**Product**
A low autonomous mobile robot that drives under a trolley, lifts it, carries it through a hall and sets it down.

**Who needs it, and why**
A rental firm supplies factories and warehouses for weeks at a time. Its units are knocked, stepped on, driven by strangers and moved by van. Repairs happen on the customer's floor.

**Must fit**
- Trolleys with a 1260 x 860 mm footprint, an underside 235 to 245 mm above the floor and an opening at least 720 mm wide
- At least 30 mm free on each side when driving in
- Trolley wheels at least 10 mm off the floor when lifted
- Length up to 1600 mm; mass up to 220 kg, for a van's tail lift

**Must do**
- Carry 1000 kg, with its centre of gravity up to 1 m above the floor, and within 100 mm lengthwise and 50 mm sideways of the lifting area's middle
- Lift in 5 s or less
- Drive at 2 m/s or more, loaded, on floors that fall up to 3%
- Stop within 3.5 m of detecting a person
- Hold its load on an 8% ramp without power
- Run an 8-hour shift on one charge, moving half the time and loaded for half of that; recharge unattended within 5 hours

**Hard use**
- Indoor halls up to 35 °C, with dust
- A step on either end of the lowered lifting surface must not tip it
- Battery exchange with the robot standing on its wheels
- A robot that has stopped dead can be pushed clear
- Hoisting points for loading

**Safety**
Driverless truck rules to ISO 3691-4; stop functions to IEC 60204-1.

**Business**
- 400 a year
- Middle-priced. Long life and quick repair justify cost; looks alone don't.
- Made by a sheet-metal and machining shop. There is no budget for moulds or press tools, and welders are scarce, so setting up the frame must be quick.

**Design reasoning**

Places are in mm: x from the robot's middle, y from its front face, z from the floor.

**1. What the trolley leaves me**
- The lowest underside is at 235. I set the lowered height at 222, which leaves 13 for uneven floors. A 40 stroke reaches 262, 17 above the highest underside.
- The load weighs 1000 x 9.81 = 9.8 kN. At its limits of offset, and with the rollers of section 4 swung 20 forward at mid-stroke, the worst lifting corner carries 9.8 x 0.67 x 0.59 = 3.9 kN.

**2. Lift at the sides, battery in the middle**
- One full-width platform is the obvious lift. But the 48 V, 120 Ah battery is 175 high and its top stands at z 204. That leaves 18 for a cover, a gap and a plate that bears 10 kN.
- Two rails, 63 wide, run along the flanks instead. The battery keeps the full height between them and lifts out through the top.

**3. Drive wheels in front, castors behind**
- A drive axle at mid-length would turn more neatly. Each in-line drive reaches to 7 from the middle, so the pair fills the width up to z 125. Only 92 would remain above it, and the battery would have to be split.
- I put the axle at y 415, the battery behind it and two twin-wheel castors at the tail.
- The castors sit on a beam that rocks 2° each way about a lengthwise pin. The robot stands on three points, so both drive wheels keep their grip.
- The price is that nothing touches the floor ahead of the axle. Section 5 deals with that.

**4. Eccentrics rather than screws**
- Four screw jacks would need a drive to each corner. I use two cross shafts with an eccentric at each end. At the top the load passes through the shaft's axis and asks almost no torque.
- A 40 stroke needs a throw of 20. With a 30 shaft, a roller bearing of 70 bore would leave no metal (20 + 15 = 35). The next size, 6015 with a 75 bore, leaves 2.5.
- Torque at mid-stroke is 9810 N x 0.02 m = 196 N m, plus friction and the rails. The 300:1 gearbox and 400 W motor are rated 250 N m together.
- One 10B chain runs to each shaft. With the load 100 rearward, the rear chain pulls 131 N m / 0.038 m = 3.4 kN.
- Each shaft is weakest at its sprocket's keyway. Load and chain together bend it there with about 200 N m: 200,000 / 2290 mm³ = 87 MPa, in C45. The keyway's notch about doubles that to 175; C45 endures some 250 in reversed bending.
- The front rollers clear the tyres by 6 at any angle, so an overshoot can't drive them into the wheels.
- Acetal forks on the rails straddle bronze sleeves on the shafts and slide along the side walls. They guide the rails both ways.
- Lowered rails stand 0.5 above the front cheeks and two rear lugs, which catch a step on either end.

**5. Wheels that pull hard but brake gently**
- Each drive has a 750 W motor, a 12:1 gearbox and a 160 wheel. At 3150 rpm that gives 2.2 m/s.
- Rolling at 2% takes 230 N and a 3% fall takes 346 N. The two drives give 2 x 27 / 0.08 = 675 N continuously.
- Two 4 N m spring brakes give 2 x 4 x 12 / 0.08 = 1200 N. An 8% ramp asks 922 N.
- Stronger brakes could lift the castors. The worst load sits 112 behind the axle and holds the tail down with 9810 x 0.1125 = 1100 N m. Braking tips it with 1020 N x 1 m.
- The worst tyre carries 515 kg of the load, about 60 kg of the robot and about 85 kg more in braking on a 3% fall: some 660 kg against 700. That is close, on estimates, and a turn adds 18 kg for each 0.1 m/s² of side acceleration, so turning speeds must be worked out before release.
- The outer taper bearing ends 4 from the wheel's middle plane, so there is little overhang.
- Motor, gearbox, brake, bearings and encoder form one cartridge. It goes through the side wall from outside on a 104 spigot and eight M6 screws, so a damaged drive can be exchanged whole.

**6. A frame that sets itself up**
- Two 6 mm S355 side walls carry the lift shafts and the wheel drives. Cross walls have tabs that enter slots in them, so the welder needs little fixturing.
- The lift shafts drop into open slots from above. Below the rear slot 124 of wall remains. The walls are weakest above the castor arch, where a gutter's notch leaves 40 of depth. With the load 100 rearward, the rear bulkhead pushes each wall up with under 2 kN, 68 behind the notch's front edge: 2000 x 68 / 1600 mm³ = 85 MPa, in S355, and the notch's corners are only compressed.
- Each rail is a folded 4 mm S235 angle with a 6 mm S355 web. I estimate 240 MPa in the web above a front shaft slot when the load rests on the pads' outer ends. This must be tested.
- Front cheeks and sills reach up inside the rails and leave gaps of 4 and 6, too narrow for a finger.
- Four holes in the battery bay's flanges take M10 eye bolts for hoisting, once the top cover is off.

**7. Seeing, stopping, charging and keeping cool**
- Two 275° safety scanners sit at diagonal corners, with 4 m fields. A depth camera looks ahead.
- A stop ramps the motors down at 1 m/s², then cuts torque and closes the brakes.
- Copper contacts under the tail charge at 35 A: 120 Ah / 35 A = 3.4 h. A diode keeps the contacts dead when undocked.
- A filtered fan at the tail keeps the hull under pressure, so gaps leak outward. At an estimated 28 m³/h, 140 W warms the air by 15 K.
- The harness runs low along the right wall and through a channel beside the battery. Battery and both shafts lift out past it. No cable moves with the rails.

**8. Making 400 a year without moulds**
- *Walls, webs, cheeks, lids:* laser-cut flat. Threads are tapped in the flat sheet, except the side walls' M6, which are tapped from outside after welding.
- *Bumpers, sills, rails, beam, camera bracket:* laser-cut and folded, with an inside radius no smaller than the sheet's thickness.
- *Wheel shafts, eccentrics, sleeves, hubs, housings:* turned, then drilled, milled, broached or ground where their fits need it.
- *Lift shafts:* sawn from bright bar, drilled and keyed.
- *Scanner caps, camera housing, charge block:* milled.
- *Forks, lenses, pane:* routed from plastic sheet.
- *Pads, mats, filter:* cut on a knife plotter.
- *Bought:* motors, gearboxes, brakes, bearings, chains, tyres, castors, battery, controllers and sensors.

**9. Assembly and service**
1. Weld and powder coat the frame; weld the rails separately.
2. Fit bushings, cable channel and mat, then the castor beam from below, its pin and the conduits.
3. Push in the wheel drives and bolt on the wheels.
4. Fit the lift gearbox and motor, then the electronics and harness.
5. Fit the chain shoes and lower in the complete lift shafts. Pin and bolt their bearings, and tighten the grub screws last.
6. Close the chains with their connecting links.
7. Fit lamps, scanners, camera and fan.
8. Lower the rails over the rollers and turn in four keeper screws.
9. Lower in the battery, clamp it and plug it in. Close the covers.

To exchange the battery, remove the top cover, plug and two clamps. The robot stays on its wheels.

**10. Check against the brief**
- *Trolley fit:* met. 13 free below the lowest underside; (720 - 634) / 2 = 43 on each side, for 30 asked.
- *Wheels off the floor:* met, 17 less about 1 of estimated sag, against 10.
- *Length:* met, 1453 over the screw heads, of 1600 allowed.
- *Mass:* met at the specified 175 kg, which the forces above assume. My sum of the pieces is nearer 196 kg, which is still under 220 but would raise those forces by 2%, so the first unit must be weighed.
- *1000 kg within the stated offsets:* lift torque (196 N m and about 4 for the rails, of 250) and shafts suffice; the rail webs are to be tested.
- *Lift time:* met, 180° at 60°/s = 3 s, plus short ramps, within 5 s.
- *Speed and 3% falls:* met, 2.2 m/s where 2 will do, and 675 N against 576 N.
- *Stopping:* 2.4 m plus reaction travel; to be tested. Light, tall loads at the forward limit have little tipping margin and need their own test. Brakes that close at speed tip 250 kg with 250 x 1200 / 425 x 1 m = 706 N m, against 276 + 500. Rolling drag and the robot's own braked mass can use up the rest, so a gentler closing must be devised. On a 3% fall the ramp tips a full load with 1000 kg x (1 + 0.29) m/s² x 1 m = 1290 N m; the 1100 N m of section 5 and an estimated 500 N m from the robot's own weight hold it down. If the castors still lift, the trolley's front wheels, at most 262 - 235 = 27 up, catch the robot; failing them the bumper does, 38 up and 415 ahead of the axle. The load's centre has then swung 1000 x 38 / 415 = 92 forward, and the fall adds 1000 x 0.03 = 30. That is 10 more than the 112 it sits behind the axle, and tips with 9810 x 0.01 = 98 N m. The robot's own 500 N m outweigh this, so the robot drops back; the test must show this too.
- *8% ramp:* met, 1200 N against 922 N.
- *8-hour shift:* 5760 Wh allows 720 W on average; to be tested on the stated duty.
- *Recharge:* 3.4 h at full current; to be tested with the final taper.
- *35 °C and dust:* about 50 °C inside, estimated; to be tested. Lithium-ion cells commonly charge only up to 45 °C, so the battery's limit and its cooling on charge must be settled first.
- *Step on the lifting surface:* met at both ends, by the cheeks and lugs 0.5 below. A 100 kg person at the front tips the robot with 981 x 0.23 = 226 N m, against its own 500.
- *Battery exchange and hoisting:* the exchange is met, as in section 9. Four M10 eye bolts to DIN 580 bear 170 kg each at 45°, ample for 196 kg, but the bending of the 4 mm flanges under them isn't shown and needs its sum.
- *Pushing clear:* missed. A held switch releases the brakes, but a dead robot needs outside 24 V. The lift has no hand drive, so power must return before a trolley can be lowered. The wheel brakes lie out of reach under the trolley, so before release they need a sprung hand lever at the tail that frees them without power. I still have to find a brake with a hand release in the same 50 of length, work out its pull and stroke, and lead two pull cables past the battery and the castors. A lifted trolley can then be pushed away with the robot: 230 N on the level, plus the gearboxes' drag.
- *Safety standards:* missed at the flanks; the rest is to be assessed. The scanners miss a wedge along each flank. I limit the tail's sideways speed to 0.3 m/s and sound a warning at turns; that reduces the risk but doesn't close the gap. Before the design is released, each flank needs a safety-rated sensor of its own that sees past a trolley's legs and stops the turn. It may stand out by no more than 43 - 30 = 13, and a trolley overhangs the flank by (860 - 634) / 2 = 113. Which sensor fits, and how far beyond that overhang it must see for the tail to stop in time, is still to be worked out. The model doesn't yet have these sensors or the hand lever for the wheel brakes.
- *Knocks and long life:* not shown. The bumpers' strength and the life of bearings, chains and rail welds are still to be calculated.
- *Cost:* not costed. Prices and welding hours at 400 a year must be gathered to show a middle price.

design.py (build123d, millimetres) builds the pieces and their assembly, and ends with product, the parts list, where each made piece names the folder of its shop programs. Its other words: bodies: what moves as one, the first standing still; joins: how the copies of a body hold; joints: a tree, each at 0 in the pose drawn; stops: copies that meet at the end of a range; couples: gears, screws, belts and cables; followers: pushed along until they touch; rolls: how it runs on the floor; cables: drawn only; order: each copy with the way it comes from, and how far; show: about six seconds of the product at work; along: threaded on before the wire is fixed; carries: the load of its use; yearly: how many are made in a year; spec: the ratings, loads, sizes and flows of such a product; drives: what moves each axis; tools: tool points with their payload; unit: two parts of one bought reducer or screw. Part 1 of 5:

FILE: design.py
"""Low underride mobile robot for 1000 kg: differential drive, two lifting rails on four eccentrics.

x runs across, y from the front face to the rear, z up from the floor. The robot drives toward -y.
"""

import functools
import math

from build123d import *


# ---------------------------------------------------------------- body
LENGTH, WIDTH, HEIGHT = 1440, 634, 222
HALF = WIDTH / 2
BUMPER_Z, DECK_Z, DECK_DEPTH = 38, 98, 190
SKIN_T, SKIN_R = 3, 3  # bumpers, decks, sills and brackets: sheet and inside bend radius
UNDER_DECK = DECK_Z - SKIN_T
DECK_TAB, DECK_TAB_PITCH, DECK_TABS = 12, 61, 9
WALL_T, WALL_OUT, WALL_TOP = 6, 246, 217
WALL_IN = WALL_OUT - WALL_T
GUSSET_RUN, GUSSET_TOP = 22, 174  # the side walls' sloping noses
STUB_Z = 49  # their lower edge under the decks
BELLY_Z, FLOOR_T = 22, 4
FLOOR_Z = BELLY_Z + FLOOR_T
BULKHEAD_T = 4
TAIL_Y = LENGTH - DECK_DEPTH
TAB_L, TAB_PLAY, TAB_Z, MEMBER_TAB_Z = 22, 0.2, (72, 118), (45, 118)  # cross walls are tabbed into the side walls
SILL_X, SILL_TOP = 295, 172  # outer face and top of the upstand beneath each rail
WHEEL_BAY = 210
CHEEK_T = 4
SHIELD_GAP, SHIELD_SLOT = 4, 6  # front cheeks and front sills reach up inside the rails and shut the rollers in; these gaps are too narrow for a finger
MEMBER_Y, MEMBER_TOP, MEMBER_FLANGE, MEMBER_T, MEMBER_R = (485, 790), 208, 31, 4, 5  # the battery bay's two cross members
FLANGE_HOLE_Y, EYE_X = 19, 155  # holes in their flanges, from the bay; four take M10 eye bolts for hoisting the robot
CASTER_WALL_Y, CASTER_WALL_TOP = 1052, 152
MOTOR_WALL_X, MOTOR_WALL_T = 129, 8
LUG, LUG_T, LUG_HOLE = 25, 6, 15
CONDUIT_D, CONDUIT_WALL, CONDUIT_X, CONDUIT_Z, CONDUIT_EAR = 38, 1.5, 80, 65, 32
ARCH_X, ARCH_W, ARCH_Z = 11, 40, (118, 197)
BLIND, BLIND_Z, BLIND_HOLE = (60, 88, 2), 153, 11  # behind the arch
BULKHEAD_HOLES = [(-220, 146), (-18, 146)]
HEAD_SCREWS = [(-96, 198), (110, 198)]
BUSHING_D, BUSHING_AT = 35, [(-205, 70), (148, 72)]
OVAL, OVAL_X, OVAL_Z = (60, 36), -215, (158, 70)  # the harness passes the front and the rear cross member here
RATING_PLATE, RATING_AT = (112, 61, 1), (-159, 162)
EDGE_BREAK = 0.3  # on the cut edges that a hand meets
CUT_PLAY = 0.6  # of a spigot in a laser-cut hole
CLINCH_NUTS = {4: (5.4, 7.9, 2), 5: (6.4, 8.7, 2)}  # hole, body and its height, under the decks
CLEAR = {3: 3.4, 4: 4.5, 5: 5.5, 6: 6.6, 8: 9, 10: 11, 14: 15.5}  # ISO 273 clearance holes
SINK = {4: 9.2, 5: 11.4, 6: 13.6, 8: 18.2}  # countersinks for ISO 10642

# ---------------------------------------------------------------- covers
COVER_T, PANE_T, PANE_HOLE, BAR_T, BAR_R = 2, 3, 4, 4, 5  # the pane's holes leave it room to expand
COVER_X, COVER_Z = WALL_OUT - 2, WALL_TOP + COVER_T  # the covers keep out of the way of the rising forks
FRONT_LID_Y, TOP_COVER_Y, PANE_Y, REAR_LID_Y = (190, 238), (243, 936), (939, 1183), (1195, 1256)
LID_TAB, LID_TAB_X, LID_TAB_PLAY = 30, (106, 156), 1  # tabs of the rear bulkhead show in the rear lid
LUG_X = WALL_IN - LUG_HOLE
FRONT_LID_SCREWS = [(-201, 211), (201, 211)]
COVER_FRONT_SCREWS = [(-220, 257), (220, 257)]
COVER_REAR_SCREWS = [(-200, 925), (0, 925), (200, 925)]
PANE_FRONT_SCREWS = [(-222, 953), (222, 953)]
PANE_REAR_SCREWS = [(-200, 1168), (200, 1168)]
REAR_LID_SCREWS = [(-LUG_X, 1220), (LUG_X, 1220)]
HEAD_PLATE_END, HEAD_FLANGE_Z = 275, 188
MID_BAR_Y, MID_BAR_SCREWS = (865, 965), [(-LUG_X, 880), (LUG_X, 880)]
REAR_BAR_Y, REAR_BAR_Z, REAR_BAR_SCREWS = (1144, 1178), 186, [(-LUG_X, 1166), (LUG_X, 1166)]
GUTTER_W, GUTTER_H, GUTTER_T, GUTTER_END = 20, 35, 2, 248  # closes the rear tie's slot, and drains outside the side walls
GUTTER_Y, GUTTER_Z = (PANE_Y[1] + REAR_LID_Y[0]) / 2, WALL_TOP - GUTTER_H
GUTTER_SCREWS = [(-LUG_X, GUTTER_Y), (LUG_X, GUTTER_Y)]
STANDOFF_L = 50
STANDOFFS = [(-171, 16), (-132, 45), (66, 63), (-228, 168), (-184, 166), (100, 172)]
STANDOFFS += [(-272, 100), (194, 28), (290, 124)]  # behind the stop button and inside the scanner's guard
BELLY_PLATE_T = 2
BELLY_PLATE_Z = UNDER_DECK - STANDOFF_L - BELLY_PLATE_T

# ---------------------------------------------------------------- cooling: the fan blows filtered air in at the tail and through all bays, so every gap leaks outward
FAN, FAN_T, FAN_BORE, FAN_HUB, FAN_PITCH = 60, 25, 57, 28, 50
FAN_AT, FAN_MOUTH = (-15, 183), 54  # outside on the rear bulkhead
FILTER, FILTER_ROOM, FILTER_FRAME_T = (62, 62, 6), 5, 4  # the mat lies between a frame on the fan and a grille that is pulled off by hand
GRILLE_T, GRILLE_PLAY, GRILLE_BEAD, GRILLE_BEAD_L = 1.4, 0.1, 0.6, 30
VENT, VENT_PITCH = 6, 10  # width of each slot
OUTLET_AT, OUTLET_L, OUTLETS = (-30, 71), 36, 27  # in the front bulkhead, under the deck
EXHAUST_AT, EXHAUST_L, EXHAUSTS = (-20, 150), 50, 21  # in the nose's belly plate
BAY_GAP, BAY_SEAL_T = 2, 3  # a foam strip shuts the gap between the electronics plate and the caster well
SLOT_PLUG, SLOT_BLIND = (42, 28, 5), (22, 56, 2)  # above each lift bearing, and over the tensioner slots that the right wall doesn't use

# ---------------------------------------------------------------- fascia, deck fittings and sensors
TRIM_T, TRIM_X, TRIM_Z = 2, 300, (46, 89)
TRIM_SCREW_X, FASCIA_SCREW_Z = 191, 65
LENS_X, LENS_Z = 244, 72  # the lens runs from here to the trim's upper outer corner
DECK_LENS, DECK_LENS_Y, DECK_LENS_LAP = 20, 5, 2.5  # a small triangle on each corner of a deck, over the lamp
BUTTON_AT, BUTTON_HOLE = (-61, 73), 22.3  # IEC 60947-5-1 panel hole
STOP_AT, STOP_HOLE = (-268, 65), 16.2  # IEC 60947-5-1 panel hole
CONE_AT, ROD_ANTENNA_AT, ANTENNA_HOLE = (-202, 73), (-213, 73), 12.5
EARTH_AT = (-61, 42)
SOUNDER_SCREWS = [(-171, 64), (-110, 81)]
DECK_HOLE, DECK_HOLES = 4, [(-153, 95), (-115, 127), (-101, 131)]
LAMP_BOARD, LAMP_AT, LAMP_HOLES, LAMP_PLUG = (40, 34), (283, 74), [(-12, -7), (12, -7)], (0, -4)
BOARD_T, CLINCH_D, CLINCH_L = 1.6, 4.2, 8
SCANNER_AT, SCANNER_TURN = (228, 90), -45  # in the corner's own frame, x points out along the diagonal
CAP_R, CAP_T, CAP_FLAT = 88, 24, -60
CAP_POCKET_D, CAP_POCKET_X, CAP_POCKET_DEPTH = 124, 14, 18
CAP_SCREW_Y, CAP_SCREW_Z = 33, 212
SCANNER_X, SCANNER_R, SCANNER_BACK, SCANNER_Z, SCANNER_MOUNT_W = 16, 56, -40, (74, 147, 209), 76
SCANNER_GAP = 2.75  # all round, so that the scan plane can be levelled: the height of an M5 button head
ROCKERS = [(y, 124) for y in (-28, 28)]  # two button heads on which the scanner tips
SCANNER_SCREWS = [(0, ROCKERS[0][1] + z) for z in (-14, 14)]  # tightened against each other they set its pitch, and their wide holes its roll
POST_W, POST_T, POST_WAIST, POST_TOP = (110, 82), 8, 190, 220  # the scanner's bracket: width at the deck, and from its waist up
RIB_Y, RIB_T, RIB_TOP = 18, 6, 196  # it ties the bracket to the bulkhead
GUARD_H, GUARD_ENDS, GUARD_SCREW_X, GUARD_SCREW_Z = 50, (-63, -24), (-50, -12), (110, 140)
GUARD_WINDOW, GUARD_WINDOW_Z, GUARD_WINDOW_R = (-53, 15), (117, 142), 4  # degrees from the diagonal
SCANNER_SEAM, SCANNER_EDGE_R, STATUS_LAMP, STATUS_LAMP_AT = 38, 3, (6, 26), 48  # the display cover's seams, in degrees from the diagonal; a lamp window on the shoulder
GUARD_POST = 16
CAMERA_AT, CAMERA_BACK = (-14, 138), 108
CAMERA_HOUSING, CAMERA_WINDOW, CAMERA = (132, 40, 28), (97, 29), (95, 27, 26)
CAMERA_SCREW_X, HOUSING_SCREW_X, CAMERA_FOOT_X, CAMERA_FOOT = 38, 57, 45, 30
CAMERA_PLUG_X = 24
SWITCH_AT, SWITCH_BODY, SWITCH_PITCH = (80, 105), 44, 54  # main switch on the rear deck
CHARGE_AT, CHARGE_BLOCK, CONTACT = (-40, 90), (136, 80, 10), (50, 60, 5)  # under the tail
CONTACT_X, CONTACT_SCREW_Y, CHARGE_SCREW_Y = 35, 18, 30
CONTACT_POST_D, CONTACT_POST_L, CONTACT_POST_PLAY = 12, 22, 0.4  # copper from each contact to its cable lug
LUG_PALM, SPRING_WASHER = 1.5, (5.3, 11, 1.2)  # DIN 6796 M5
RELEASE_AT, SERVICE_AT = (60, 173), (120, 173)  # brake release switch and service socket in the rear bulkhead
STRAP_AT = (40, 42)  # antistatic strap

# ---------------------------------------------------------------- rails
PAD_T, PAD_L, PAD_Y = 3, 240, (184, 848)
STRIP_T, STRIP_W = 4, 58
RAIL_T, RAIL_R, RAIL_OUT, RAIL_Y = 4, 4, 314, (187, 1186)
FORK_T, FORK_PLAY, JAW_PLAY, FORK_W, FORK_Z = 4, 1, 0.6, 80, (115, 205)
FORK_SCREWS = [(y, z) for y in (-29.5, 29.5) for z in (132, 190)]
RAIL_IN = WALL_OUT + FORK_PLAY + FORK_T
RAIL_TOP = HEIGHT - PAD_T - STRIP_T
RAIL_WEB_Z, RAIL_END_Z = 182, 178  # lower edges of the inner web and of the rear end
WEB_T = 6
STITCHES, STITCH_L, STITCH_PITCH = 3, 30, 90  # welds between the pads; under the pads, where the load and the rollers bear, the seam is unbroken
SKIRT_Z, SKIRT_RUN, WHEEL_ARCH_R = 121, 107, 88
BELLY_L, BELLY_RUN, BELLY_R = 100, 30, 40  # over the wheel, where the arch weakens the skirt, the web comes down to the arch's crown
STRIP_X = RAIL_OUT - STRIP_W / 2
STRIP_SCREW_X, PAD_SCREW_IN = 16.5, 20
STRIP_SCREW_Y = sorted([620, 1176] + [y + k for y in PAD_Y for k in (PAD_SCREW_IN, PAD_L - PAD_SCREW_IN)])
SKIRT_SCREWS = [(210, 178), (210, 198)]
TIE_T, TIE_Z, BAND_Z, BAND_X = 6, 167, (208, 220), 254
REAR_TIE_Z = (190, 211)
REST_GAP, REST_Y = 0.5, 1160  # a step on either end of the lowered rails lands on the front cheeks or on two lugs
FRONT_CHEEK_TOP, LIP_X, LIP_TOP = RAIL_TOP - RAIL_T - REST_GAP, RAIL_OUT - RAIL_T - SHIELD_GAP, 208  # both stay behind the raised tie and skirt
WEB_Y = (DECK_DEPTH + CHEEK_T + 2, RAIL_Y[1])  # the webs begin just behind the front cheeks
WEAR_PLATE, WEAR_SCREW_Y, TIP_ROOM = (26, 90, 8), 35, 6  # the plates clear the webs' welds
KEEPER_Y, KEEPER_Z, KEEPER_D, KEEPER_SLOT = (620, 760), 196, 6, 10
APRON_Z, APRON_SIDE, APRON_RUN, APRON_R = 136, 15, 70, 30  # the web deepens here, so that its lower edge runs unbroken under the keepers' slots
OVERTRAVEL = 3  # free beyond each end of the stroke, so that the eccentrics never drive the rails onto a stop
SENSOR_Y, SENSOR_Z, SENSOR_GAP = (840, 875), 160, 2  # rails down, rails up
SENSOR_BAND = 2  # each switch is on only this near its end of the stroke

# ---------------------------------------------------------------- lift drive
THROW = 20
STROKE = 2 * THROW
ROLLER_BORE, ROLLER_D, ROLLER_W = 75, 115, 20  # ball bearing 6015
SHAFT_D, SHAFT_Y = 30, (275, 980)
SHAFT_Z = RAIL_TOP - RAIL_T - WEAR_PLATE[2] - ROLLER_D / 2 + THROW
ECCENTRIC_X, COLLAR_D, COLLAR_T = 261, 83, 3
ECCENTRIC_L = COLLAR_T + ROLLER_W
ROLLER_X = ECCENTRIC_X + COLLAR_T + ROLLER_W / 2
SHAFT_END = ECCENTRIC_X + ECCENTRIC_L  # the caps are screwed tight on the shaft's own ends
END_THREAD, END_DRILL = 23, 26.8  # M8 in each end of a lift shaft
END_CAP_D, END_CAP_T = 42, 5
UNIT_BOLTS, UNIT_FLANGE_T, UNIT_RING_Z = 117, 14, 2.1  # flange bearing UCFL206
DOWEL_D, DOWEL_L, DOWELS = 5, 20, [(-44, -14), (44, -14)]  # two spring pins locate each flange bearing
SLEEVE_D, SLEEVE_PLAY, SLEEVE_FLOAT = 38, 0.1, 0.5  # the float keeps the caps' screws from loading the bearings
SLEEVE_L = ECCENTRIC_X - WALL_IN + UNIT_RING_Z - SLEEVE_FLOAT
SHAFT_SLOT = 39.5  # it cradles the sleeve while the bolts are started
PITCH, TEETH, CHAIN_ROLLER = 15.875, 15, 10.16  # ISO 606 chain 10B-1
SPROCKET_R = PITCH / 2 / math.sin(math.pi / TEETH)
SPROCKET_L, SPROCKET_T, SPROCKET_HUB = 30, 9.1, 57
CHAIN_X, CHAIN_SPAN, CHAIN_LINKS = (192, 162), (37.25, 8.25), (90, 32)  # front, rear; spans in pitches
LONG_KEY_X, LONG_KEY, END_KEY = 166.5, (8, 7, 56), (8, 7, 20)  # DIN 6885 A
END_KEY_X = ECCENTRIC_X + 11
KEY_SEAT = {5: (3, 2.3), 6: (3.5, 2.8), 8: (4, 3.3)}  # DIN 6885: depth in the shaft and in the hub
GEARBOX_FLANGE, GEARBOX_PCD, GEARBOX_PILOT, GEARBOX_L, GEARBOX_SHAFT = 120, 140, 100, 142, 25
GEARBOX_FLANGE_T = 13  # its screws end 1 inside the motor wall, clear of the rear tensioner's foot
LIFT_MOTOR_L, LIFT_MOTOR_PCD, LIFT_RATIO = 135, 70, 300
SHOE_R, SHOE_BODY_R, SHOE_W, SHOE_RIDGE, SHOE_BORE = 22, 18, 18, 8.5, 16
TENSIONER_D, TENSIONER_THREAD = 24, 20
GUIDE_SHOE_Y, GUIDE_SHOE_Z, GUIDE_SLOT = 500, 115, (111, 131)  # it lifts the front chain over the wheel's gearbox
FRONT_SHOE_Y, FRONT_SHOE_SLOT, KEY_SLOT = 565, (112, 144), 12  # inside the loop; both slots together take up two links
REAR_SHOE_PIVOT, REAR_SHOE_ARM, REAR_SHOE_FOOT = (908, 177), 18, (56, 12)  # the rear shoe swings about its screw and takes up 20
SHOE_PRESS = 0.08  # on a knurled seat
TENSIONER_L = (WALL_IN - CHAIN_X[0] + SHOE_W / 2, CHAIN_X[1] + SHOE_W / 2 - MOTOR_WALL_X - MOTOR_WALL_T)

# ---------------------------------------------------------------- wheel drives; places along the axle count from the robot's middle
AXLE_Y, TRACK, WHEEL_D, WHEEL_W = 415, 570, 160, 60  # the tyres clear the front rollers by 6 at any angle of the lift, and by 17 when it is down
AXLE_Z = WHEEL_D / 2
TYRE_BORE, BAND_T, TREAD_CROWN, TYRE_PRESS, RIM_D = 120, 5, 0.3, 0.18, 104  # press-on tyre
WHEEL_IN = (TRACK - WHEEL_W) / 2
HUB_D = TYRE_BORE + TYRE_PRESS
HUB_WEB_AT, HUB_WEB_T, HUB_PILOT, HUB_PILOT_L, PILOT_PLAY, WHEEL_PCD = 299, 8, 36, 4, 0.06, 58
HOUSING_AT, HOUSING_END, SPIGOT_D, NOSE_D = 226, 290, 104, 76
FLANGE_D, FLANGE_T, FLANGE_FLAT, FLANGE_PCD = 144, 7, 56, 124  # its screws are sunk, to leave the tyre its width
FLANGE_ANGLES = range(-126, 127, 36)  # from the top
TAPER_BORE, TAPER_D, TAPER_W, TAPER_SHOULDER = 30, 55, 17, 48  # taper roller bearing 32006
CUP_SEATS = (257, 264)
CONE_STANDOFF = 0.2  # of a cone's front from its cup's back: 0 to 0.32 by ISO 492, and 0.05 more for the press fits
CONE_FRONTS = (CUP_SEATS[0] - CONE_STANDOFF, CUP_SEATS[1] + CONE_STANDOFF)
SPACER_D, SPACER_PLAY, SLIDE_FIT = 36, 0.1, 0.02  # the inner cone slides (g6) up to the spacer
SPACER_LONGEST = 7.8  # each spacer is ground to the gap measured between its own cones, from 7 up to this, for 0 to 0.05 of end play
SEAL_BORE, SEAL_D, SEAL_W, SEAL_AT = 40, 62, 7, 282  # DIN 3760 AS
WHEEL_SHAFT_AT, SHAFT_FLANGE_T, NUT_W, NUT_PITCH, RELIEF_D, RELIEF_W = 231, 8, 7, 1.5, 27.7, 3  # M30 x 1.5
REDUCER_D, REDUCER_L, REDUCER_PILOT, REDUCER_PILOT_L, REDUCER_SHAFT, DRIVE_RATIO = 90, 66, 60, 4, 18, 12
STACK_PCD, STACK_THREAD = 76, 13  # M5 screws through motor and reducer
MOTOR_D, MOTOR_L, MOTOR_SHAFT, MOTOR_PILOT = 88, 84, 14, 50
BRAKE_TORQUE = 4  # N m; both brakes give 1200 N at the floor, which holds the full load on 10% and is too little to lift the casters
BRAKE_D, BRAKE_L, BRAKE_PCD, BRAKE_BORE, BRAKE_PILOT = 87, 50, 72, 32, 40
MAGNET_L, DISC_D, DISC_T, DISC_HUB_AT, FRICTION_PLATE_T = 30, 60, 7, 21, 7
ENCODER_D, ENCODER_L, ENCODER_PCD, ENCODER_BORE, ENCODER_HUB, ENCODER_GRUB_Z = 58, 19, 48, 10, 16, 14.5
ENCODER_FLAT, ENCODER_GAP, SPIGOT_PLAY = 0.5, 0.5, 0.04
REDUCER_AT = HOUSING_AT - REDUCER_L
MOTOR_AT = REDUCER_AT - MOTOR_L
BRAKE_AT = MOTOR_AT - BRAKE_L
ENCODER_AT = BRAKE_AT - ENCODER_L
OUTPUT_KEY, INPUT_KEY = (6, 6, 36), (5, 5, 20)  # DIN 6885 A
OUTPUT_KEY_AT, INPUT_KEY_AT, BRAKE_KEY_AT = 24, 17, -18  # from the face that each shaft leaves
LEAD_IN, BEARING_PRESS, CUP_PRESS, PRESS = 0.5, 0.02, 0.04, 0.04

# ---------------------------------------------------------------- casters
CASTER_X, CASTER_D, CASTER_TRAIL, CASTER_H = 200, 100, 35, 128
CASTER_PLATE, CASTER_HOLES, STUD_HOLE, STUD_L = (85, 100, 6), (60, 80), 10.5, 20
WELL_Y = (CASTER_WALL_Y + WALL_T, TAIL_Y - WALL_T)
CASTER_Y = sum(WELL_Y) / 2
BEAM_L, BEAM_W, BEAM_T, BEAM_R, BEAM_LEG_Z = 500, 130, 5, 10, 101
BEAM_TOP = CASTER_H + BEAM_T
PIVOT_Z, ROCK = 76, 2
ROCK_STOP_Z = PIVOT_Z + (BEAM_TOP - PIVOT_Z) / math.cos(math.radians(ROCK)) + WALL_OUT * math.tan(math.radians(ROCK))
PIN_D, PIN_PLAY, PIN_HOLE_PLAY, PIN_END, PIN_FLAT, END_PLAY = 20, 0.04, 0.4, 5, 8, 1.2
CIRCLIP_D, CIRCLIP_T, CIRCLIP_GROOVE = 19, 1.2, 1.3  # DIN 471
PIN_SPAN = TAIL_Y - CASTER_WALL_Y + END_PLAY
BUSH_D, BUSH_L, BUSH_FLANGE = 23, 20, 1.5
TUBE_D, TUBE_WALL = 35, 6.5
TUBE_L = WELL_Y[1] - WELL_Y[0] - 2 * BUSH_FLANGE - END_PLAY

# ---------------------------------------------------------------- battery and electrics
BATTERY, BATTERY_X, MAT_T = (360, 300, 175), -8, 3  # it stands on the floor and lifts out through the top by its grips
BATTERY_Y = sum(MEMBER_Y) / 2
BATTERY_Z = FLOOR_Z + MAT_T
BATTERY_STOP, BATTERY_STOP_X = (4, 200, 25), BATTERY_X + BATTERY[0] / 2 + 2
CLAMP_L, CLAMP_Y, CLAMP_T, CLAMP_SCREW_X = 240, (-30, 22), 3, (-90, 0, 90)  # one on each cross member, reaching over the pack's edge
CLAMP_PAD, CLAMP_PAD_Y = (220, 18, 6), 12  # foam, squeezed to 4 under each clamp
PLUG, PLUG_AT, PLUG_IN = (38, 48, 30), (-160, 170), 15
PLUG_PINS, PLUG_PIN_D, PLUG_PIN_L, PLUG_GRIP, PLUG_PLAY = [(-10, -5), (10, -5)], 8, 14, 0.04, 0.4  # plus and minus, in sprung sockets
CHANNEL_X, CHANNEL_W, CHANNEL_H, CHANNEL_L, CHANNEL_T = BATTERY_X - BATTERY[0] / 2 - 2, 36, 154, 290, 2  # beside the battery
CHANNEL_SCREWS = [(CHANNEL_X - 20, BATTERY_Y + y) for y in (-110, 0, 110)]
TIE_SLOT, TIE_PITCH, TIE_SLOTS, TRAY_TIE_SLOTS = (10, 4), (55, 40), (5, 4), 6  # for cable ties
FLOOR_TIES = [(-218, 240), (-218, 320), (-218, 840), (-218, 920), (-218, 1000), (-80, 1005), (85, 1005)]  # saddles for cable ties
BAY_TIES = [(x, 1068) for x in (-210, -135, -65, 5, 75, 140)]
PLATE_T = 4
MOUNT_H, COMPUTER_PLATE, COMPUTER_Y = 15, (376, 110), 270
MOUNTS = [(x, COMPUTER_Y + y) for x in (-179, 179) for y in (-46, 46)]
COMPUTER_Z = FLOOR_Z + MOUNT_H + PLATE_T
TRAY_X, TRAY_FRONT, TRAY_Z, TRAY_SCREWS = (-190, 165), 345, 139, [(x, 158) for x in (-170, 0, 150)]
BAY_Z = CASTER_WALL_TOP + PLATE_T
BAY_SCREWS = [(x, y) for x in (-170, 170) for y in (WELL_Y[0] + LUG_HOLE, WELL_Y[1] - LUG_HOLE)]
CONVERTER, CONVERTER_AT, CONVERTER_SEAM, STRAP_X = (148, 42, 53), (86, 1118), 27, (47, 143)
STRAP_W, STRAP_T, STRAP_FOOT, STRAP_SCREW_Y = 30, 2, 42, 35
INTERFACE_BOARD, INTERFACE_AT = (150, 60), (-60, 1210)
INTERFACE_HOLES = [(-70, -12), (70, -12), (-70, 25), (0, 25), (70, 25)]
INTERFACE_PLUGS = {"supply": (-60, 15), "can in": (-45, 15), "can out": (-30, 15), "fan": (-15, 15), "feedback": (0, 15), "front left": (15, 15), "front right": (25, 15),
                   "rear left": (35, 15), "rear right": (45, 15), "sounder": (55, 15), "charge": (65, 15)}
SOCKET_L, EAR, EAR_T = 6, 10, 4
SOCKET_REACH = {"Servo controller": 25}  # with its plugs in

UP, DOWN, FORWARD, BACK, LEFT, RIGHT = (0, 0, 1), (0, 0, -1), (0, -1, 0), (0, 1, 0), (1, 0, 0), (-1, 0, 0)  # as the robot drives

# Boxed units with screw ears: body, places of the screws along each ear, the face with sockets, and each socket's place on it and diameter
UNITS = {
    "Servo controller": ((110, 70, 28), (-25, 25), FORWARD, {"power": (-45, 14, 13), "safety": (-30, 14, 9), "can in": (-15, 14, 9), "can out": (0, 14, 9), "brake": (15, 14, 8),
                                                            "encoder": (30, 14, 9), "motor": (45, 14, 13)}),
    "Computer": ((130, 100, 50), (-38, 38), UP, {"supply": (-50, 35, 9), "can": (-25, 35, 9), "inertial": (0, 35, 8), "camera": (25, 35, 9), "network": (50, 35, 9)}),
    "Network switch": ((60, 90, 30), (0,), UP, {"supply": (15, 30, 9), "computer": (-15, 30, 9), "radio": (-15, 5, 9), "safety": (15, 5, 9), "front": (15, -20, 9),
                                                "rear": (-15, -20, 9)}),
    "Radio": ((60, 90, 28), (0,), UP, {"supply": (-15, 25, 9), "network": (15, 25, 9), "front": (-15, -20, 7), "rear": (15, -20, 7)}),
    "Inertial sensor": ((24, 24, 14), (0,), UP, {"data": (0, 0, 8)}),
    "Computer supply": ((50, 70, 25), (0,), UP, {"in": (0, 20, 10), "computer": (15, -20, 9), "switch": (0, -20, 9), "radio": (-15, -20, 9)}),
    "Contactor": ((60, 50, 45), (0,), UP, {"line": (-20, 15, 13), "charge": (0, 15, 13), "tap": (20, 15, 9), "load": (-15, -10, 13), "coil": (5, -10, 8),
                                          "feedback": (20, -10, 8)}),
    "Fuse holder": ((60, 26, 24), (0,), UP, {"in": (-20, 0, 13), "out": (20, 0, 13)}),
    "Branch fuse holder": ((34, 16, 20), (0,), UP, {"in": (-9, 0, 8), "out": (9, 0, 8)}),
    "Charge fuse holder": ((38, 20, 22), (0,), UP, {"in": (-10, 0, 12), "out": (10, 0, 12)}),
    "Charge diode": ((34, 44, 22), (0,), UP, {"in": (0, -10, 12), "out": (0, 10, 12)}),
    "Distribution block": ((42, 42, 55), (0,), FORWARD, {k: (15 * (k % 3 - 1), 12 + 15 * (k // 3), 11) for k in range(8)}),
    "Safety controller": ((130, 50, 36), (0,), FORWARD, {k: (14 * (k % 9 - 4), 12 + 15 * (k // 9), 9) for k in range(18)}),
}
UNIT_PLACES = {  # unit, middle of its foot but for the two distribution blocks
    "left controller": ("Servo controller", (95, AXLE_Y, TRAY_Z)), "right controller": ("Servo controller", (-40, AXLE_Y, TRAY_Z)),
    "computer supply": ("Computer supply", (-150, AXLE_Y, TRAY_Z)),
    "computer": ("Computer", (0, COMPUTER_Y, COMPUTER_Z)), "switch": ("Network switch", (130, COMPUTER_Y, COMPUTER_Z)), "radio": ("Radio", (-130, COMPUTER_Y, COMPUTER_Z)),
    "inertial sensor": ("Inertial sensor", (-160, 345, FLOOR_Z)), "lift controller": ("Servo controller", (0, 1005, FLOOR_Z)),
    "drive contactor": ("Contactor", (-155, 1015, FLOOR_Z)), "charge contactor": ("Contactor", (-155, 920, FLOOR_Z)), "fuse": ("Fuse holder", (-155, 965, FLOOR_Z)),
    "charge fuse": ("Charge fuse holder", (-85, 955, FLOOR_Z)), "charge diode": ("Charge diode", (-85, 918, FLOOR_Z)), "converter fuse": ("Branch fuse holder", (90, 945, FLOOR_Z)),
    "bus block": ("Distribution block", (-175, 1120, BAY_Z)), "24 V block": ("Distribution block", (205, 1120, BAY_Z)),
    "safety controller": ("Safety controller", (-65, 1116, BAY_Z)),
}

TURNED = Pos(0, LENGTH, 0) * Rot(0, 0, 180)  # the rear end is the front end, turned about the robot's middle
CORNER = Pos(*SCANNER_AT, 0) * Rot(0, 0, SCANNER_TURN)


# ---------------------------------------------------------------- sketch and feature helpers
def rounded_corner(before, corner, after, radius):
    """Start, middle and end of the arc that rounds a corner."""
    a, b = (before - corner).normalized(), (after - corner).normalized()
    half = math.acos(max(-1, min(1, a.dot(b)))) / 2
    return corner + a * (radius / math.tan(half)), corner + (a + b).normalized() * (radius / math.sin(half) - radius), corner + b * (radius / math.tan(half))


class Contour(BaseSketchObject):
    """A closed outline through corners (x, y), or (x, y, radius) where they are round."""

    def __init__(self, *corners, mode=Mode.ADD):
        points = [Vector(c[0], c[1]) for c in corners]
        arcs = [rounded_corner(points[k - 1], p, points[(k + 1) % len(points)], c[2]) if len(c) > 2 else (p,) for k, (p, c) in enumerate(zip(points, corners))]
        edges = []
        for arc, following in zip(arcs, arcs[1:] + arcs[:1]):
            if len(arc) == 3:
                edges.append(Edge.make_three_point_arc(*arc))
            if (following[0] - arc[-1]).length > 1e-6:
                edges.append(Edge.make_line(arc[-1], following[0]))
        super().__init__(Face(Wire(edges)), mode=mode)


class Folded(Contour):
    """The section of a folded sheet: corners of one face, with the metal to their left."""

    def __init__(self, corners, thickness, radius):
        points = [Vector(*c) for c in corners]
        lefts = [Vector(0, 0, 1).cross(b - a).normalized() for a, b in zip(points, points[1:])]
        near, far = [corners[0]], [tuple(points[0] + lefts[0] * thickness)[:2]]
        for p, a, b in zip(points[1:], lefts, lefts[1:]):
            outside = a.cross(b).Z > 0
            q = p + (a + b) * (thickness / (1 + a.dot(b)))
            near.append((p.X, p.Y, radius + thickness * outside))
            far.append((q.X, q.Y, radius + thickness * (not outside)))
        super().__init__(*near, corners[-1], tuple(points[-1] + lefts[-1] * thickness)[:2], *far[::-1])


def window(x, y, radius=0, mode=Mode.ADD):
    """In a sketch: a rectangle between two x and two y."""
    Contour(*[(a, b, radius)[:3 if radius else 2] for a, b in ((x[0], y[0]), (x[1], y[0]), (x[1], y[1]), (x[0], y[1]))], mode=mode)


def pierce(points, diameter):
    """In a sketch: round holes. One at a thread's major diameter is tapped."""
    with Locations(*points):
        Circle(diameter / 2, mode=Mode.SUBTRACT)


def upright_slot(across, span, width):
    """In a sketch: a slot in which a screw slides between two heights."""
    with Locations((across, sum(span) / 2)):
        SlotCenterToCenter(span[1] - span[0], width, rotation=90, mode=Mode.SUBTRACT)


def vents(middle, length, count):
    """In a sketch: a row of air slots."""
    with Locations(middle), GridLocations(VENT_PITCH, 1, count, 1):
        SlotOverall(length, VENT, rotation=90, mode=Mode.SUBTRACT)


def block(x, y, z, mode=Mode.ADD):
    """In a part: a box between two x, two y and two z."""
    with Locations((sum(x) / 2, sum(y) / 2, sum(z) / 2)):
        Box(abs(x[1] - x[0]), abs(y[1] - y[0]), abs(z[1] - z[0]), mode=mode)


def boss(diameter, span, points=((0, 0),), plane=Plane.XY, mode=Mode.ADD):
    """In a part: cylinders square to a plane, over a span along its normal."""
    with Locations(*[plane.location * Pos(*p, sum(span) / 2) for p in points]):
        Cylinder(diameter / 2, abs(span[1] - span[0]), mode=mode)


def bore(diameter, span, points=((0, 0),), plane=Plane.XY):
    boss(diameter, span, points, plane, Mode.SUBTRACT)


def turned(profile, mode=Mode.ADD):
    """In a part: a profile of (diameter, z) revolved about z."""
    with BuildSketch(Plane.XZ) as section:
        Contour(*[(d / 2, z) for d, z in profile])
    revolve(section.sketch, Axis.Z, mode=mode)


def shaft_keyway(diameter, key, z):
    """In a part: the seat of a key on the +x side of a shaft along z."""
    with BuildSketch(Plane.YZ.offset(diameter / 2 - KEY_SEAT[key[0]][0])) as seat:
        with Locations((0, z)):
            SlotOverall(key[2], key[0], rotation=90)
    extrude(seat.sketch, key[1], mode=Mode.SUBTRACT)


def hub_keyway(diameter, key, span):
    block((0, diameter / 2 + KEY_SEAT[key[0]][1]), (-key[0] / 2, key[0] / 2), span, Mode.SUBTRACT)


def polar(diameter, angles):
    return [(diameter / 2 * math.cos(math.radians(a)), diameter / 2 * math.sin(math.radians(a))) for a in angles]


def both(half):
    return (-half, half)


def around(middle, size):
    return (middle - size / 2, middle + size / 2)


def mirrored(corners):
    """Corners of an outline's right half, followed by those of its left half."""
    return [*corners, *[(-c[0], *c[1:]) for c in corners[::-1]]]


def ear_screws(unit):
    (length, _, _), places = UNITS[unit][:2]
    return [(x, y) for x in both((length + EAR) / 2) for y in places]


def unit_screws(z):
    """The screws of all boxed units that stand at one height."""
    return [(at[0] + x, at[1] + y) for unit, at in UNIT_PLACES.values() if at[2] == z for x, y in ear_screws(unit)]


# ---------------------------------------------------------------- where the chains run, in (y, z)
def gearbox_place():
    """A quarter pitch over a whole number from both shafts, so that their eccentrics keep time."""
    front, rear, apart = CHAIN_SPAN[0] * PITCH, CHAIN_SPAN[1] * PITCH, SHAFT_Y[1] - SHAFT_Y[0]
    ahead = (apart**2 + rear**2 - front**2) / (2 * apart)
    return Vector(SHAFT_Y[1] - ahead, SHAFT_Z - math.sqrt(rear**2 - ahead**2))


GEARBOX_AT = gearbox_place()
GEARBOX_KEY_ANGLE = -90 + 360 / TEETH / 4  # the lift shafts' keys point down


def chain_pieces(k, shoes):
    """Clockwise from a lift shaft past the gearbox and the shoes (centre, 1 inside the loop or -1 outside): (pitches, point at so many pitches) for each run and wrap."""
    wheels = [(Vector(SHAFT_Y[k], SHAFT_Z), SPROCKET_R), (GEARBOX_AT, SPROCKET_R), *[(centre, side * (SHOE_R + CHAIN_ROLLER / 2 + 0.02)) for centre, side in shoes]]
    pairs = list(zip(wheels, wheels[1:] + wheels[:1]))
    headings = [math.atan2((b - a).Y, (b - a).X) - math.asin((r - s) / (b - a).length) for (a, r), (b, s) in pairs]
    on = lambda centre, radius, heading: centre + Vector(-math.sin(heading), math.cos(heading)) * radius
    pieces = []
    for ((a, r), (b, s)), heading, leaving in zip(pairs, headings, headings[1:] + headings[:1]):
        start, end, step = on(a, r, heading), on(b, s, heading), -2 * math.asin(PITCH / 2 / s)
        pieces.append(((end - start).length / PITCH, lambda n, start=start, end=end: start + (end - start).normalized() * n * PITCH))
        pieces.append(((leaving - heading) * math.copysign(1, step) % math.tau / abs(step), lambda n, b=b, s=s, h=heading, step=step: on(b, s, h + n * step)))
    return pieces, math.degrees(headings[0]) + 90


def tensioned(k, shoes_at, slack, tight):
    """The shoes at the setting between two that takes up the chain."""
    for _ in range(40):
        setting = (slack + tight) / 2
        slack, tight = (setting, tight) if sum(n for n, _ in chain_pieces(k, shoes_at(setting))[0]) < CHAIN_LINKS[k] else (slack, setting)
    return shoes_at(setting)


SHOES = (tensioned(0, lambda z: [(Vector(FRONT_SHOE_Y, z), 1), (Vector(GUIDE_SHOE_Y, GUIDE_SHOE_Z), -1)], *FRONT_SHOE_SLOT[::-1]),
         tensioned(1, lambda angle: [(Vector(REAR_SHOE_PIVOT) + Vector(REAR_SHOE_ARM, 0).rotate(Axis.Z, angle), -1)], 180, 270))


def chain_links(k):
    pieces, tangent = chain_pieces(k, SHOES[k])
    pins = []
    for n in range(CHAIN_LINKS[k]):
        n = (n - (-90 - tangent) * TEETH / 360 % 1) % CHAIN_LINKS[k]
        for length, point in pieces:
            if n <= length + 1e-6:
                pins.append(point(n))
                break
            n -= length
    return [Location((p + q) / 2, (0, 0, math.degrees(math.atan2(q.Y - p.Y, q.X - p.X)))) for p, q in zip(pins, pins[1:] + pins[:1])]


GEARBOX_SCREWS = [(GEARBOX_AT.X + y, GEARBOX_AT.Y + z) for y, z in polar(GEARBOX_PCD, range(45, 360, 90))]
AXLE_SCREWS = [(AXLE_Y + y, AXLE_Z + z) for z, y in polar(FLANGE_PCD, FLANGE_ANGLES)]
BEARING_BOLTS = [(y + side, SHAFT_Z) for y in SHAFT_Y for side in both(UNIT_BOLTS / 2)]
BEARING_DOWELS = [(y + a, SHAFT_Z + b) for y in SHAFT_Y for a, b in DOWELS]
FAN_SCREWS = [(x, y) for x in both(FAN_PITCH / 2) for y in both(FAN_PITCH / 2)]


# ================================================================ welded frame
def cross_wall(top, bottom=BELLY_Z):
    """In a sketch: a wall between the side walls, with its tabs."""
    window(both(WALL_IN), (bottom, top))
    for z in TAB_Z:
        window(both(WALL_OUT), around(z, TAB_L))


def make_floor_plate():
    with BuildPart() as plate:
        with BuildSketch():
            window(both(WALL_IN), (DECK_DEPTH + BULKHEAD_T, CASTER_WALL_Y))
            pierce(MOUNTS + CHANNEL_SCREWS + FLOOR_TIES + unit_screws(FLOOR_Z), 4)
        extrude(amount=FLOOR_T)
    return plate.part


def make_side_wall():
    nose, tail, arch = DECK_DEPTH - GUSSET_RUN, TAIL_Y + GUSSET_RUN, BEAM_W / 2 + 6
    with BuildPart() as wall:
        with BuildSketch(Plane.YZ):
            Contour((nose, STUB_Z), (DECK_DEPTH, STUB_Z), (DECK_DEPTH, BELLY_Z),
                    (WELL_Y[0] + 7, BELLY_Z), (WELL_Y[0] + 7, CASTER_D, 20),
                    (CASTER_Y - arch, ROCK_STOP_Z, 6),  # the caster swings through this arch, and the beam stops at its top
                    (CASTER_Y + arch, ROCK_STOP_Z, 6), (WELL_Y[1] - 7, CASTER_D, 20), (WELL_Y[1] - 7, BELLY_Z),
                    (TAIL_Y, BELLY_Z), (TAIL_Y, STUB_Z), (tail, STUB_Z), (tail, DECK_Z), (TAIL_Y, GUSSET_TOP), (TAIL_Y, WALL_TOP),
                    (DECK_DEPTH, WALL_TOP), (DECK_DEPTH, GUSSET_TOP), (nose, DECK_Z))
            with Locations(*[(y, WALL_TOP) for y in SHAFT_Y]):  # the lift shafts are lowered into these
                SlotCenterToCenter(2 * (WALL_TOP - SHAFT_Z), SHAFT_SLOT, rotation=90, mode=Mode.SUBTRACT)
            window(around(GUTTER_Y, GUTTER_W + CUT_PLAY), (GUTTER_Z - CUT_PLAY / 2, WALL_TOP), mode=Mode.SUBTRACT)
            for y, heights in ((DECK_DEPTH, TAB_Z), (MEMBER_Y[0] - MEMBER_T, MEMBER_TAB_Z), (MEMBER_Y[1], MEMBER_TAB_Z), (CASTER_WALL_Y, TAB_Z), (WELL_Y[1], TAB_Z)):
                for z in heights:
                    window((y - TAB_PLAY / 2, y + WALL_T + TAB_PLAY / 2), around(z, TAB_L + TAB_PLAY), mode=Mode.SUBTRACT)
            pierce([(AXLE_Y, AXLE_Z)], SPIGOT_D + CUT_PLAY)
            pierce(AXLE_SCREWS, 6)
            pierce(BEARING_BOLTS, CLEAR[14])
            pierce(BEARING_DOWELS, DOWEL_D)
            pierce([(y, KEEPER_Z) for y in KEEPER_Y], KEEPER_D)
            pierce([(y, SENSOR_Z) for y in SENSOR_Y], 12)  # M12 x 1
            upright_slot(GUIDE_SHOE_Y, GUIDE_SLOT, CLEAR[10])
            upright_slot(FRONT_SHOE_Y, FRONT_SHOE_SLOT, CLEAR[10])
        extrude(amount=WALL_T)
    return wall.part


def make_front_bulkhead():
    with BuildPart() as wall:
        with BuildSketch(Plane.XZ):
            cross_wall(WALL_TOP)
            left, right = around(ARCH_X, ARCH_W)
            Contour((left, ARCH_Z[0], 4), (right, ARCH_Z[0], 4), (right, ARCH_Z[1], ARCH_W / 2), (left, ARCH_Z[1], ARCH_W / 2), mode=Mode.SUBTRACT)
            pierce(BULKHEAD_HOLES, CLEAR[5])
            pierce(HEAD_SCREWS, 4)
            pierce(BUSHING_AT, BUSHING_D)
            vents(OUTLET_AT, OUTLET_L, OUTLETS)
        extrude(amount=-BULKHEAD_T)
    return wall.part


def well_wall(top):
    """In a sketch: one of the two walls that carry the casters' pivot pin."""
    cross_wall(top)
    pierce([(0, PIVOT_Z)], PIN_D + PIN_HOLE_PLAY)
    pierce([(x, CONDUIT_Z) for x in both(CONDUIT_X)], CONDUIT_D + 2 * CUT_PLAY)


def make_rear_bulkhead():
    with BuildPart() as wall:
        with BuildSketch(Plane.XZ):
            well_wall(WALL_TOP)
            window(both(PIN_D / 2), (PIVOT_Z + PIN_FLAT + PIN_HOLE_PLAY / 2, PIVOT_Z + PIN_D))  # keeps the pin from turning
            for x in LID_TAB_X:
                window(around(x, LID_TAB), (WALL_TOP, COVER_Z))
            pierce([RELEASE_AT, SERVICE_AT], BUTTON_HOLE)
            pierce([FAN_AT], FAN_MOUTH)
            with Locations(FAN_AT):
                pierce(FAN_SCREWS, 4)
        extrude(amount=-WALL_T)
    return wall.part


CONDUIT_SCREWS = [(x, CONDUIT_Z + CONDUIT_EAR) for x in both(CONDUIT_X)]


def make_caster_wall():
    with BuildPart() as wall:
        with BuildSketch(Plane.XZ):
            well_wall(CASTER_WALL_TOP)
            pierce([STRAP_AT, *CONDUIT_SCREWS], 5)
        extrude(amount=-WALL_T)
    return wall.part


def cross_member(way):
    """In a part: a battery bay wall with its face at y = 0 and its flange turned away from the battery."""
    face = [(0, FLOOR_Z), (0, MEMBER_TOP), (way * MEMBER_FLANGE, MEMBER_TOP)]
    with BuildSketch(Plane.YZ) as section:
        Folded(face[::-way], MEMBER_T, MEMBER_R)
    extrude(section.sketch, WALL_IN, both=True)
    for z in MEMBER_TAB_Z:
        block(both(WALL_OUT), (0, way * MEMBER_T), around(z, TAB_L))
    for d, places in ((4, CLAMP_SCREW_X), (CLEAR[10], both(EYE_X))):
        bore(d, (MEMBER_TOP - MEMBER_T, MEMBER_TOP), [(x, way * FLANGE_HOLE_Y) for x in places])
    with BuildSketch(Plane.XZ) as opening:
        with Locations((OVAL_X, OVAL_Z[way > 0])):
            SlotOverall(*OVAL, rotation=90)
    extrude(opening.sketch, -way * MEMBER_T, mode=Mode.SUBTRACT)


def make_front_cross_member():
    left, right = around(CHAIN_X[0], 34)
    with BuildPart() as member:
        cross_member(-1)
        with BuildSketch(Plane.XZ.offset(-1)):  # the front chain and its shoe pass here
            Contour((left, 92, 5), (right, 92, 5), (right, 170), (WALL_OUT, 170), (WALL_OUT, WALL_TOP), (left, WALL_TOP))
        extrude(amount=MEMBER_FLANGE + 2, mode=Mode.SUBTRACT)
        bore(4, (0, MEMBER_T), TRAY_SCREWS, Plane.XZ)
    return member.part


def make_rear_cross_member():
    with BuildPart() as member:
        cross_member(1)
        with BuildSketch(Plane.XZ):
            window(around(CHAIN_X[0], 34), (66, 165), 5)
            window(around(PLUG_AT[0], PLUG[0] + 10), around(PLUG_AT[1], PLUG[2] + 10), 5)
        extrude(amount=-MEMBER_T, mode=Mode.SUBTRACT)
    return member.part


def make_motor_wall():
    front = MEMBER_Y[1] + MEMBER_T
    with BuildPart() as wall:
        with BuildSketch(Plane.YZ):
            Contour((front, FLOOR_Z), (CASTER_WALL_Y, FLOOR_Z), (CASTER_WALL_Y, 128), (955, 128, 10), (925, 200, 10), (875, 200, 10), (850, 174, 10), (front, 174))
            pierce([GEARBOX_AT], GEARBOX_PILOT + CUT_PLAY)
            pierce(GEARBOX_SCREWS, 8)
            pierce([REAR_SHOE_PIVOT], CLEAR[10])
        extrude(amount=MOTOR_WALL_T)
    return wall.part


def make_battery_stop():
    with BuildPart() as stop:
        with BuildSketch(Plane.YZ):
            front, rear = both(BATTERY_STOP[1] / 2)
            Contour((front, 0), (rear, 0), (rear, BATTERY_STOP[2], 5), (front, BATTERY_STOP[2], 5))
        extrude(amount=BATTERY_STOP[0])
    return stop.part


CONDUIT_L = TAIL_Y - CASTER_WALL_Y + SKIN_T


def make_conduit():
    with BuildPart() as tube:
        with BuildSketch():
            Circle(CONDUIT_D / 2)
            Circle(CONDUIT_D / 2 - CONDUIT_WALL, mode=Mode.SUBTRACT)
        extrude(amount=CONDUIT_L)
    return tube.part

def make_conduit_flange():
    with BuildPart() as flange:
        with BuildSketch(Plane.XZ):
            side = CONDUIT_D / 2 + 6
            Contour((-side, -side, side), (side, -side, side), (side, CONDUIT_EAR + 9, 9), (-side, CONDUIT_EAR + 9, 9))
            pierce([(0, 0)], CONDUIT_D + 0.3)
            pierce([(0, CONDUIT_EAR)], CLEAR[5])
        extrude(amount=SKIN_T)
    return flange.part


def make_lug():
    with BuildPart() as lug:
        with BuildSketch():
            Contour((0, -LUG / 2), (LUG, -LUG / 2, 6), (LUG, LUG / 2, 6), (0, LUG / 2))
            pierce([(LUG_HOLE, 0)], 4)
        extrude(amount=-LUG_T)
    return lug.part


def cheek(*head):
    """Joins a sill to the side wall; `head` is the corners of its top, from the sill inward."""
    outer, inner = HALF - SKIN_T, SILL_X - SKIN_T
    with BuildPart() as plate:
        with BuildSketch(Plane.XZ):
            Contour((WALL_OUT, BUMPER_Z), (outer, BUMPER_Z), (outer, UNDER_DECK, SKIN_R + 1), (inner, UNDER_DECK, 2), *head, (WALL_OUT, SILL_TOP))
        extrude(amount=CHEEK_T / 2, both=True)
    return plate.part


def make_cheek():
    return cheek((SILL_X - SKIN_T, SILL_TOP))


def make_front_cheek():
    inner, slot = SILL_X - SKIN_T, WALL_OUT + SHIELD_SLOT
    return cheek((inner, FRONT_CHEEK_TOP, 2), (slot, FRONT_CHEEK_TOP, 2), (slot, SILL_TOP, 2))


def sill(length, *head):
    with BuildPart() as side:
        with BuildSketch(Plane.XZ):
            Folded([(HALF, BUMPER_Z), (HALF, DECK_Z), (SILL_X, DECK_Z), *head], SKIN_T, SKIN_R)
        extrude(amount=length / 2, both=True)
    return side.part


FRONT_SILL_Y, REAR_SILL_Y = (DECK_DEPTH, AXLE_Y - WHEEL_BAY / 2), (AXLE_Y + WHEEL_BAY / 2, TAIL_Y)
SILL_LID_Y = (RAIL_Y[1] + TIE_T + 6, TAIL_Y)


def make_front_sill():
    """Its lip closes the gap to the rail's skirt."""
    return sill(FRONT_SILL_Y[1] - FRONT_SILL_Y[0], (SILL_X, LIP_TOP - SKIN_T), (LIP_X, LIP_TOP - SKIN_T))


def make_rear_sill():
    folded = sill(REAR_SILL_Y[1] - REAR_SILL_Y[0], (SILL_X, SILL_TOP))
    with BuildPart() as side:
        add(folded)
        with BuildSketch(Plane.YZ.offset(SILL_X)):  # a key reaches the front chain's tensioner through this
            with Locations((FRONT_SHOE_Y - sum(REAR_SILL_Y) / 2, sum(FRONT_SHOE_SLOT) / 2 + 1)):
                SlotCenterToCenter(FRONT_SHOE_SLOT[1] - FRONT_SHOE_SLOT[0], KEY_SLOT, rotation=90)
        extrude(amount=-SKIN_T, mode=Mode.SUBTRACT)
    return side.part


def make_sill_lid():
    with BuildPart() as lid:
        with BuildSketch():
            window((WALL_OUT, SILL_X), both((SILL_LID_Y[1] - SILL_LID_Y[0]) / 2))
        extrude(amount=SKIN_T)
    return lid.part


def make_bumper():
    lamp_window = [(TRIM_X - 3, TRIM_Z[1] - 3, 1.5), (LENS_X + 18, TRIM_Z[1] - 3, 1.5), (TRIM_X - 3, LENS_Z + 3, 1.5)]
    with BuildPart() as bumper:
        with BuildSketch(Plane.XY.offset(BUMPER_Z)):
            Folded([(-HALF, DECK_DEPTH), (-HALF, 0), (HALF, 0), (HALF, DECK_DEPTH)], SKIN_T, SKIN_R)
        extrude(amount=DECK_Z - BUMPER_Z)
        with BuildSketch(Plane.XZ):
            with Locations((0, DECK_Z)), GridLocations(DECK_TAB_PITCH, 1, DECK_TABS, 1):
                Rectangle(DECK_TAB + 2 * TAB_PLAY, 2 * SKIN_T)
            for side in both(1):
                Contour(*[(side * x, z, r) for x, z, r in lamp_window])
        extrude(amount=-SKIN_T, mode=Mode.SUBTRACT)
        for d, points in ((BUTTON_HOLE, [BUTTON_AT]), (CLEAR[8], [(x, FASCIA_SCREW_Z) for x in both(TRIM_SCREW_X)]), (CLEAR[6], [(0, FASCIA_SCREW_Z)]), (CLINCH_D, LAMP_STANDOFFS)):
            bore(d, (-SKIN_T, 0), points, Plane.XZ)
    return bumper.part


LAMP_STANDOFFS = [(side * LAMP_AT[0] + x, LAMP_AT[1] + z) for side in both(1) for x, z in LAMP_HOLES]
CAMERA_FOOT_SCREWS = [(CAMERA_AT[0] + x, CAMERA_BACK + 21) for x in both(CAMERA_FOOT_X)]
SWITCH_SCREWS = [(SWITCH_AT[0] + x, SWITCH_AT[1] + y) for x in both(SWITCH_PITCH / 2) for y in both(SWITCH_PITCH / 2)]


def scanner_outline(gap):
    """Corners of the scanner's body and mounting block from above, with a gap all round."""
    r, w, nose = SCANNER_R + gap, SCANNER_MOUNT_W / 2 + gap, SCANNER_X + SCANNER_R + gap
    half = [(CAP_FLAT + SCANNER_GAP - gap, -w), (SCANNER_BACK - gap, -w), (SCANNER_BACK - gap, -r, 10 + gap), (nose, -r, r)]
    return half + [(c[0], -c[1], *c[2:]) for c in half[::-1]]


def deck():
    """In a sketch: what the front and the rear deck share."""
    Contour(*mirrored([(HALF - SKIN_T, SKIN_T, SKIN_R + 0.5), (HALF - SKIN_T, DECK_DEPTH)]))
    with Locations((0, SKIN_T)), GridLocations(DECK_TAB_PITCH, 1, DECK_TABS, 1):
        Rectangle(DECK_TAB, 2 * SKIN_T)
    for x in both(WALL_OUT - WALL_T / 2):
        window(around(x, WALL_T + TAB_PLAY), (DECK_DEPTH - GUSSET_RUN, DECK_DEPTH + 1), mode=Mode.SUBTRACT)
    with Locations(CORNER):
        Contour(*scanner_outline(SCANNER_GAP), mode=Mode.SUBTRACT)
    x, y, leg = TRIM_X - DECK_LENS_LAP, DECK_LENS_Y + DECK_LENS_LAP, DECK_LENS - DECK_LENS_LAP * (2 + math.sqrt(2))
    for side in both(1):
        Contour((side * x, y, 1.5), (side * x, y + leg, 1.5), (side * (x - leg), y, 1.5), mode=Mode.SUBTRACT)
    pierce([*STANDOFFS, EARTH_AT], CLEAR[5])
    pierce([STOP_AT], STOP_HOLE)


def make_front_deck():
    with BuildPart() as plate:
        with BuildSketch():
            deck()
            pierce([CONE_AT], ANTENNA_HOLE)
            pierce(CAMERA_FOOT_SCREWS, CLINCH_NUTS[5][0])
            pierce(SOUNDER_SCREWS, CLEAR[3])
            pierce(DECK_HOLES, DECK_HOLE)
        extrude(amount=SKIN_T)
    return plate.part


def make_rear_deck():
    with BuildPart() as plate:
        with BuildSketch():
            deck()
            pierce([ROD_ANTENNA_AT], ANTENNA_HOLE)
            window(around(SWITCH_AT[0], SWITCH_BODY + 1), around(SWITCH_AT[1], SWITCH_BODY + 1), 2, Mode.SUBTRACT)
            pierce(SWITCH_SCREWS, CLINCH_NUTS[4][0])
        extrude(amount=SKIN_T)
    return plate.part


def make_guard_post():
    with BuildPart() as post:
        with BuildSketch():
            Rectangle(GUARD_POST, GUARD_POST)
        extrude(amount=GUARD_H)
        bore(6, both(GUARD_POST), [(0, z - DECK_Z) for z in GUARD_SCREW_Z], Plane.XZ)
    return post.part


# ================================================================ rails
STRIP_SCREWS = [(STRIP_X + x, y) for y in STRIP_SCREW_Y for x in both(STRIP_SCREW_X)]
WEAR_AT = [(ROLLER_X, y - THROW / 2) for y in SHAFT_Y]
WEAR_SCREWS = [(x, y + side) for x, y in WEAR_AT for side in both(WEAR_SCREW_Y)]


@functools.cache
def make_left_rail():
    front, rear = RAIL_Y
    with BuildPart() as rail:
        with BuildSketch(Plane.XZ.offset(-front)):
            Folded([(RAIL_OUT, SKIRT_Z), (RAIL_OUT, RAIL_TOP), (RAIL_IN, RAIL_TOP)], RAIL_T, RAIL_R)
        extrude(amount=front - rear)
        with BuildSketch(Plane.YZ.offset(RAIL_OUT)):  # the skirt slopes up at both ends and arches over the wheel
            Contour((front, TIE_Z), (front, SKIRT_Z), (front + SKIRT_RUN, SKIRT_Z))
            Contour((rear, RAIL_END_Z), (rear, SKIRT_Z), (rear - SKIRT_RUN, SKIRT_Z))
            with Locations((AXLE_Y, AXLE_Z)):
                Circle(WHEEL_ARCH_R)
        extrude(amount=-RAIL_T, mode=Mode.SUBTRACT)
        bore(4, (RAIL_TOP - RAIL_T, RAIL_TOP), STRIP_SCREWS + WEAR_SCREWS)
        bore(5, (RAIL_OUT - RAIL_T, RAIL_OUT), SKIRT_SCREWS, Plane.YZ)
    return rail.part


def make_right_rail():
    with BuildPart() as rail:
        add(make_left_rail())
        mirror(about=Plane.YZ, mode=Mode.REPLACE)
    return rail.part
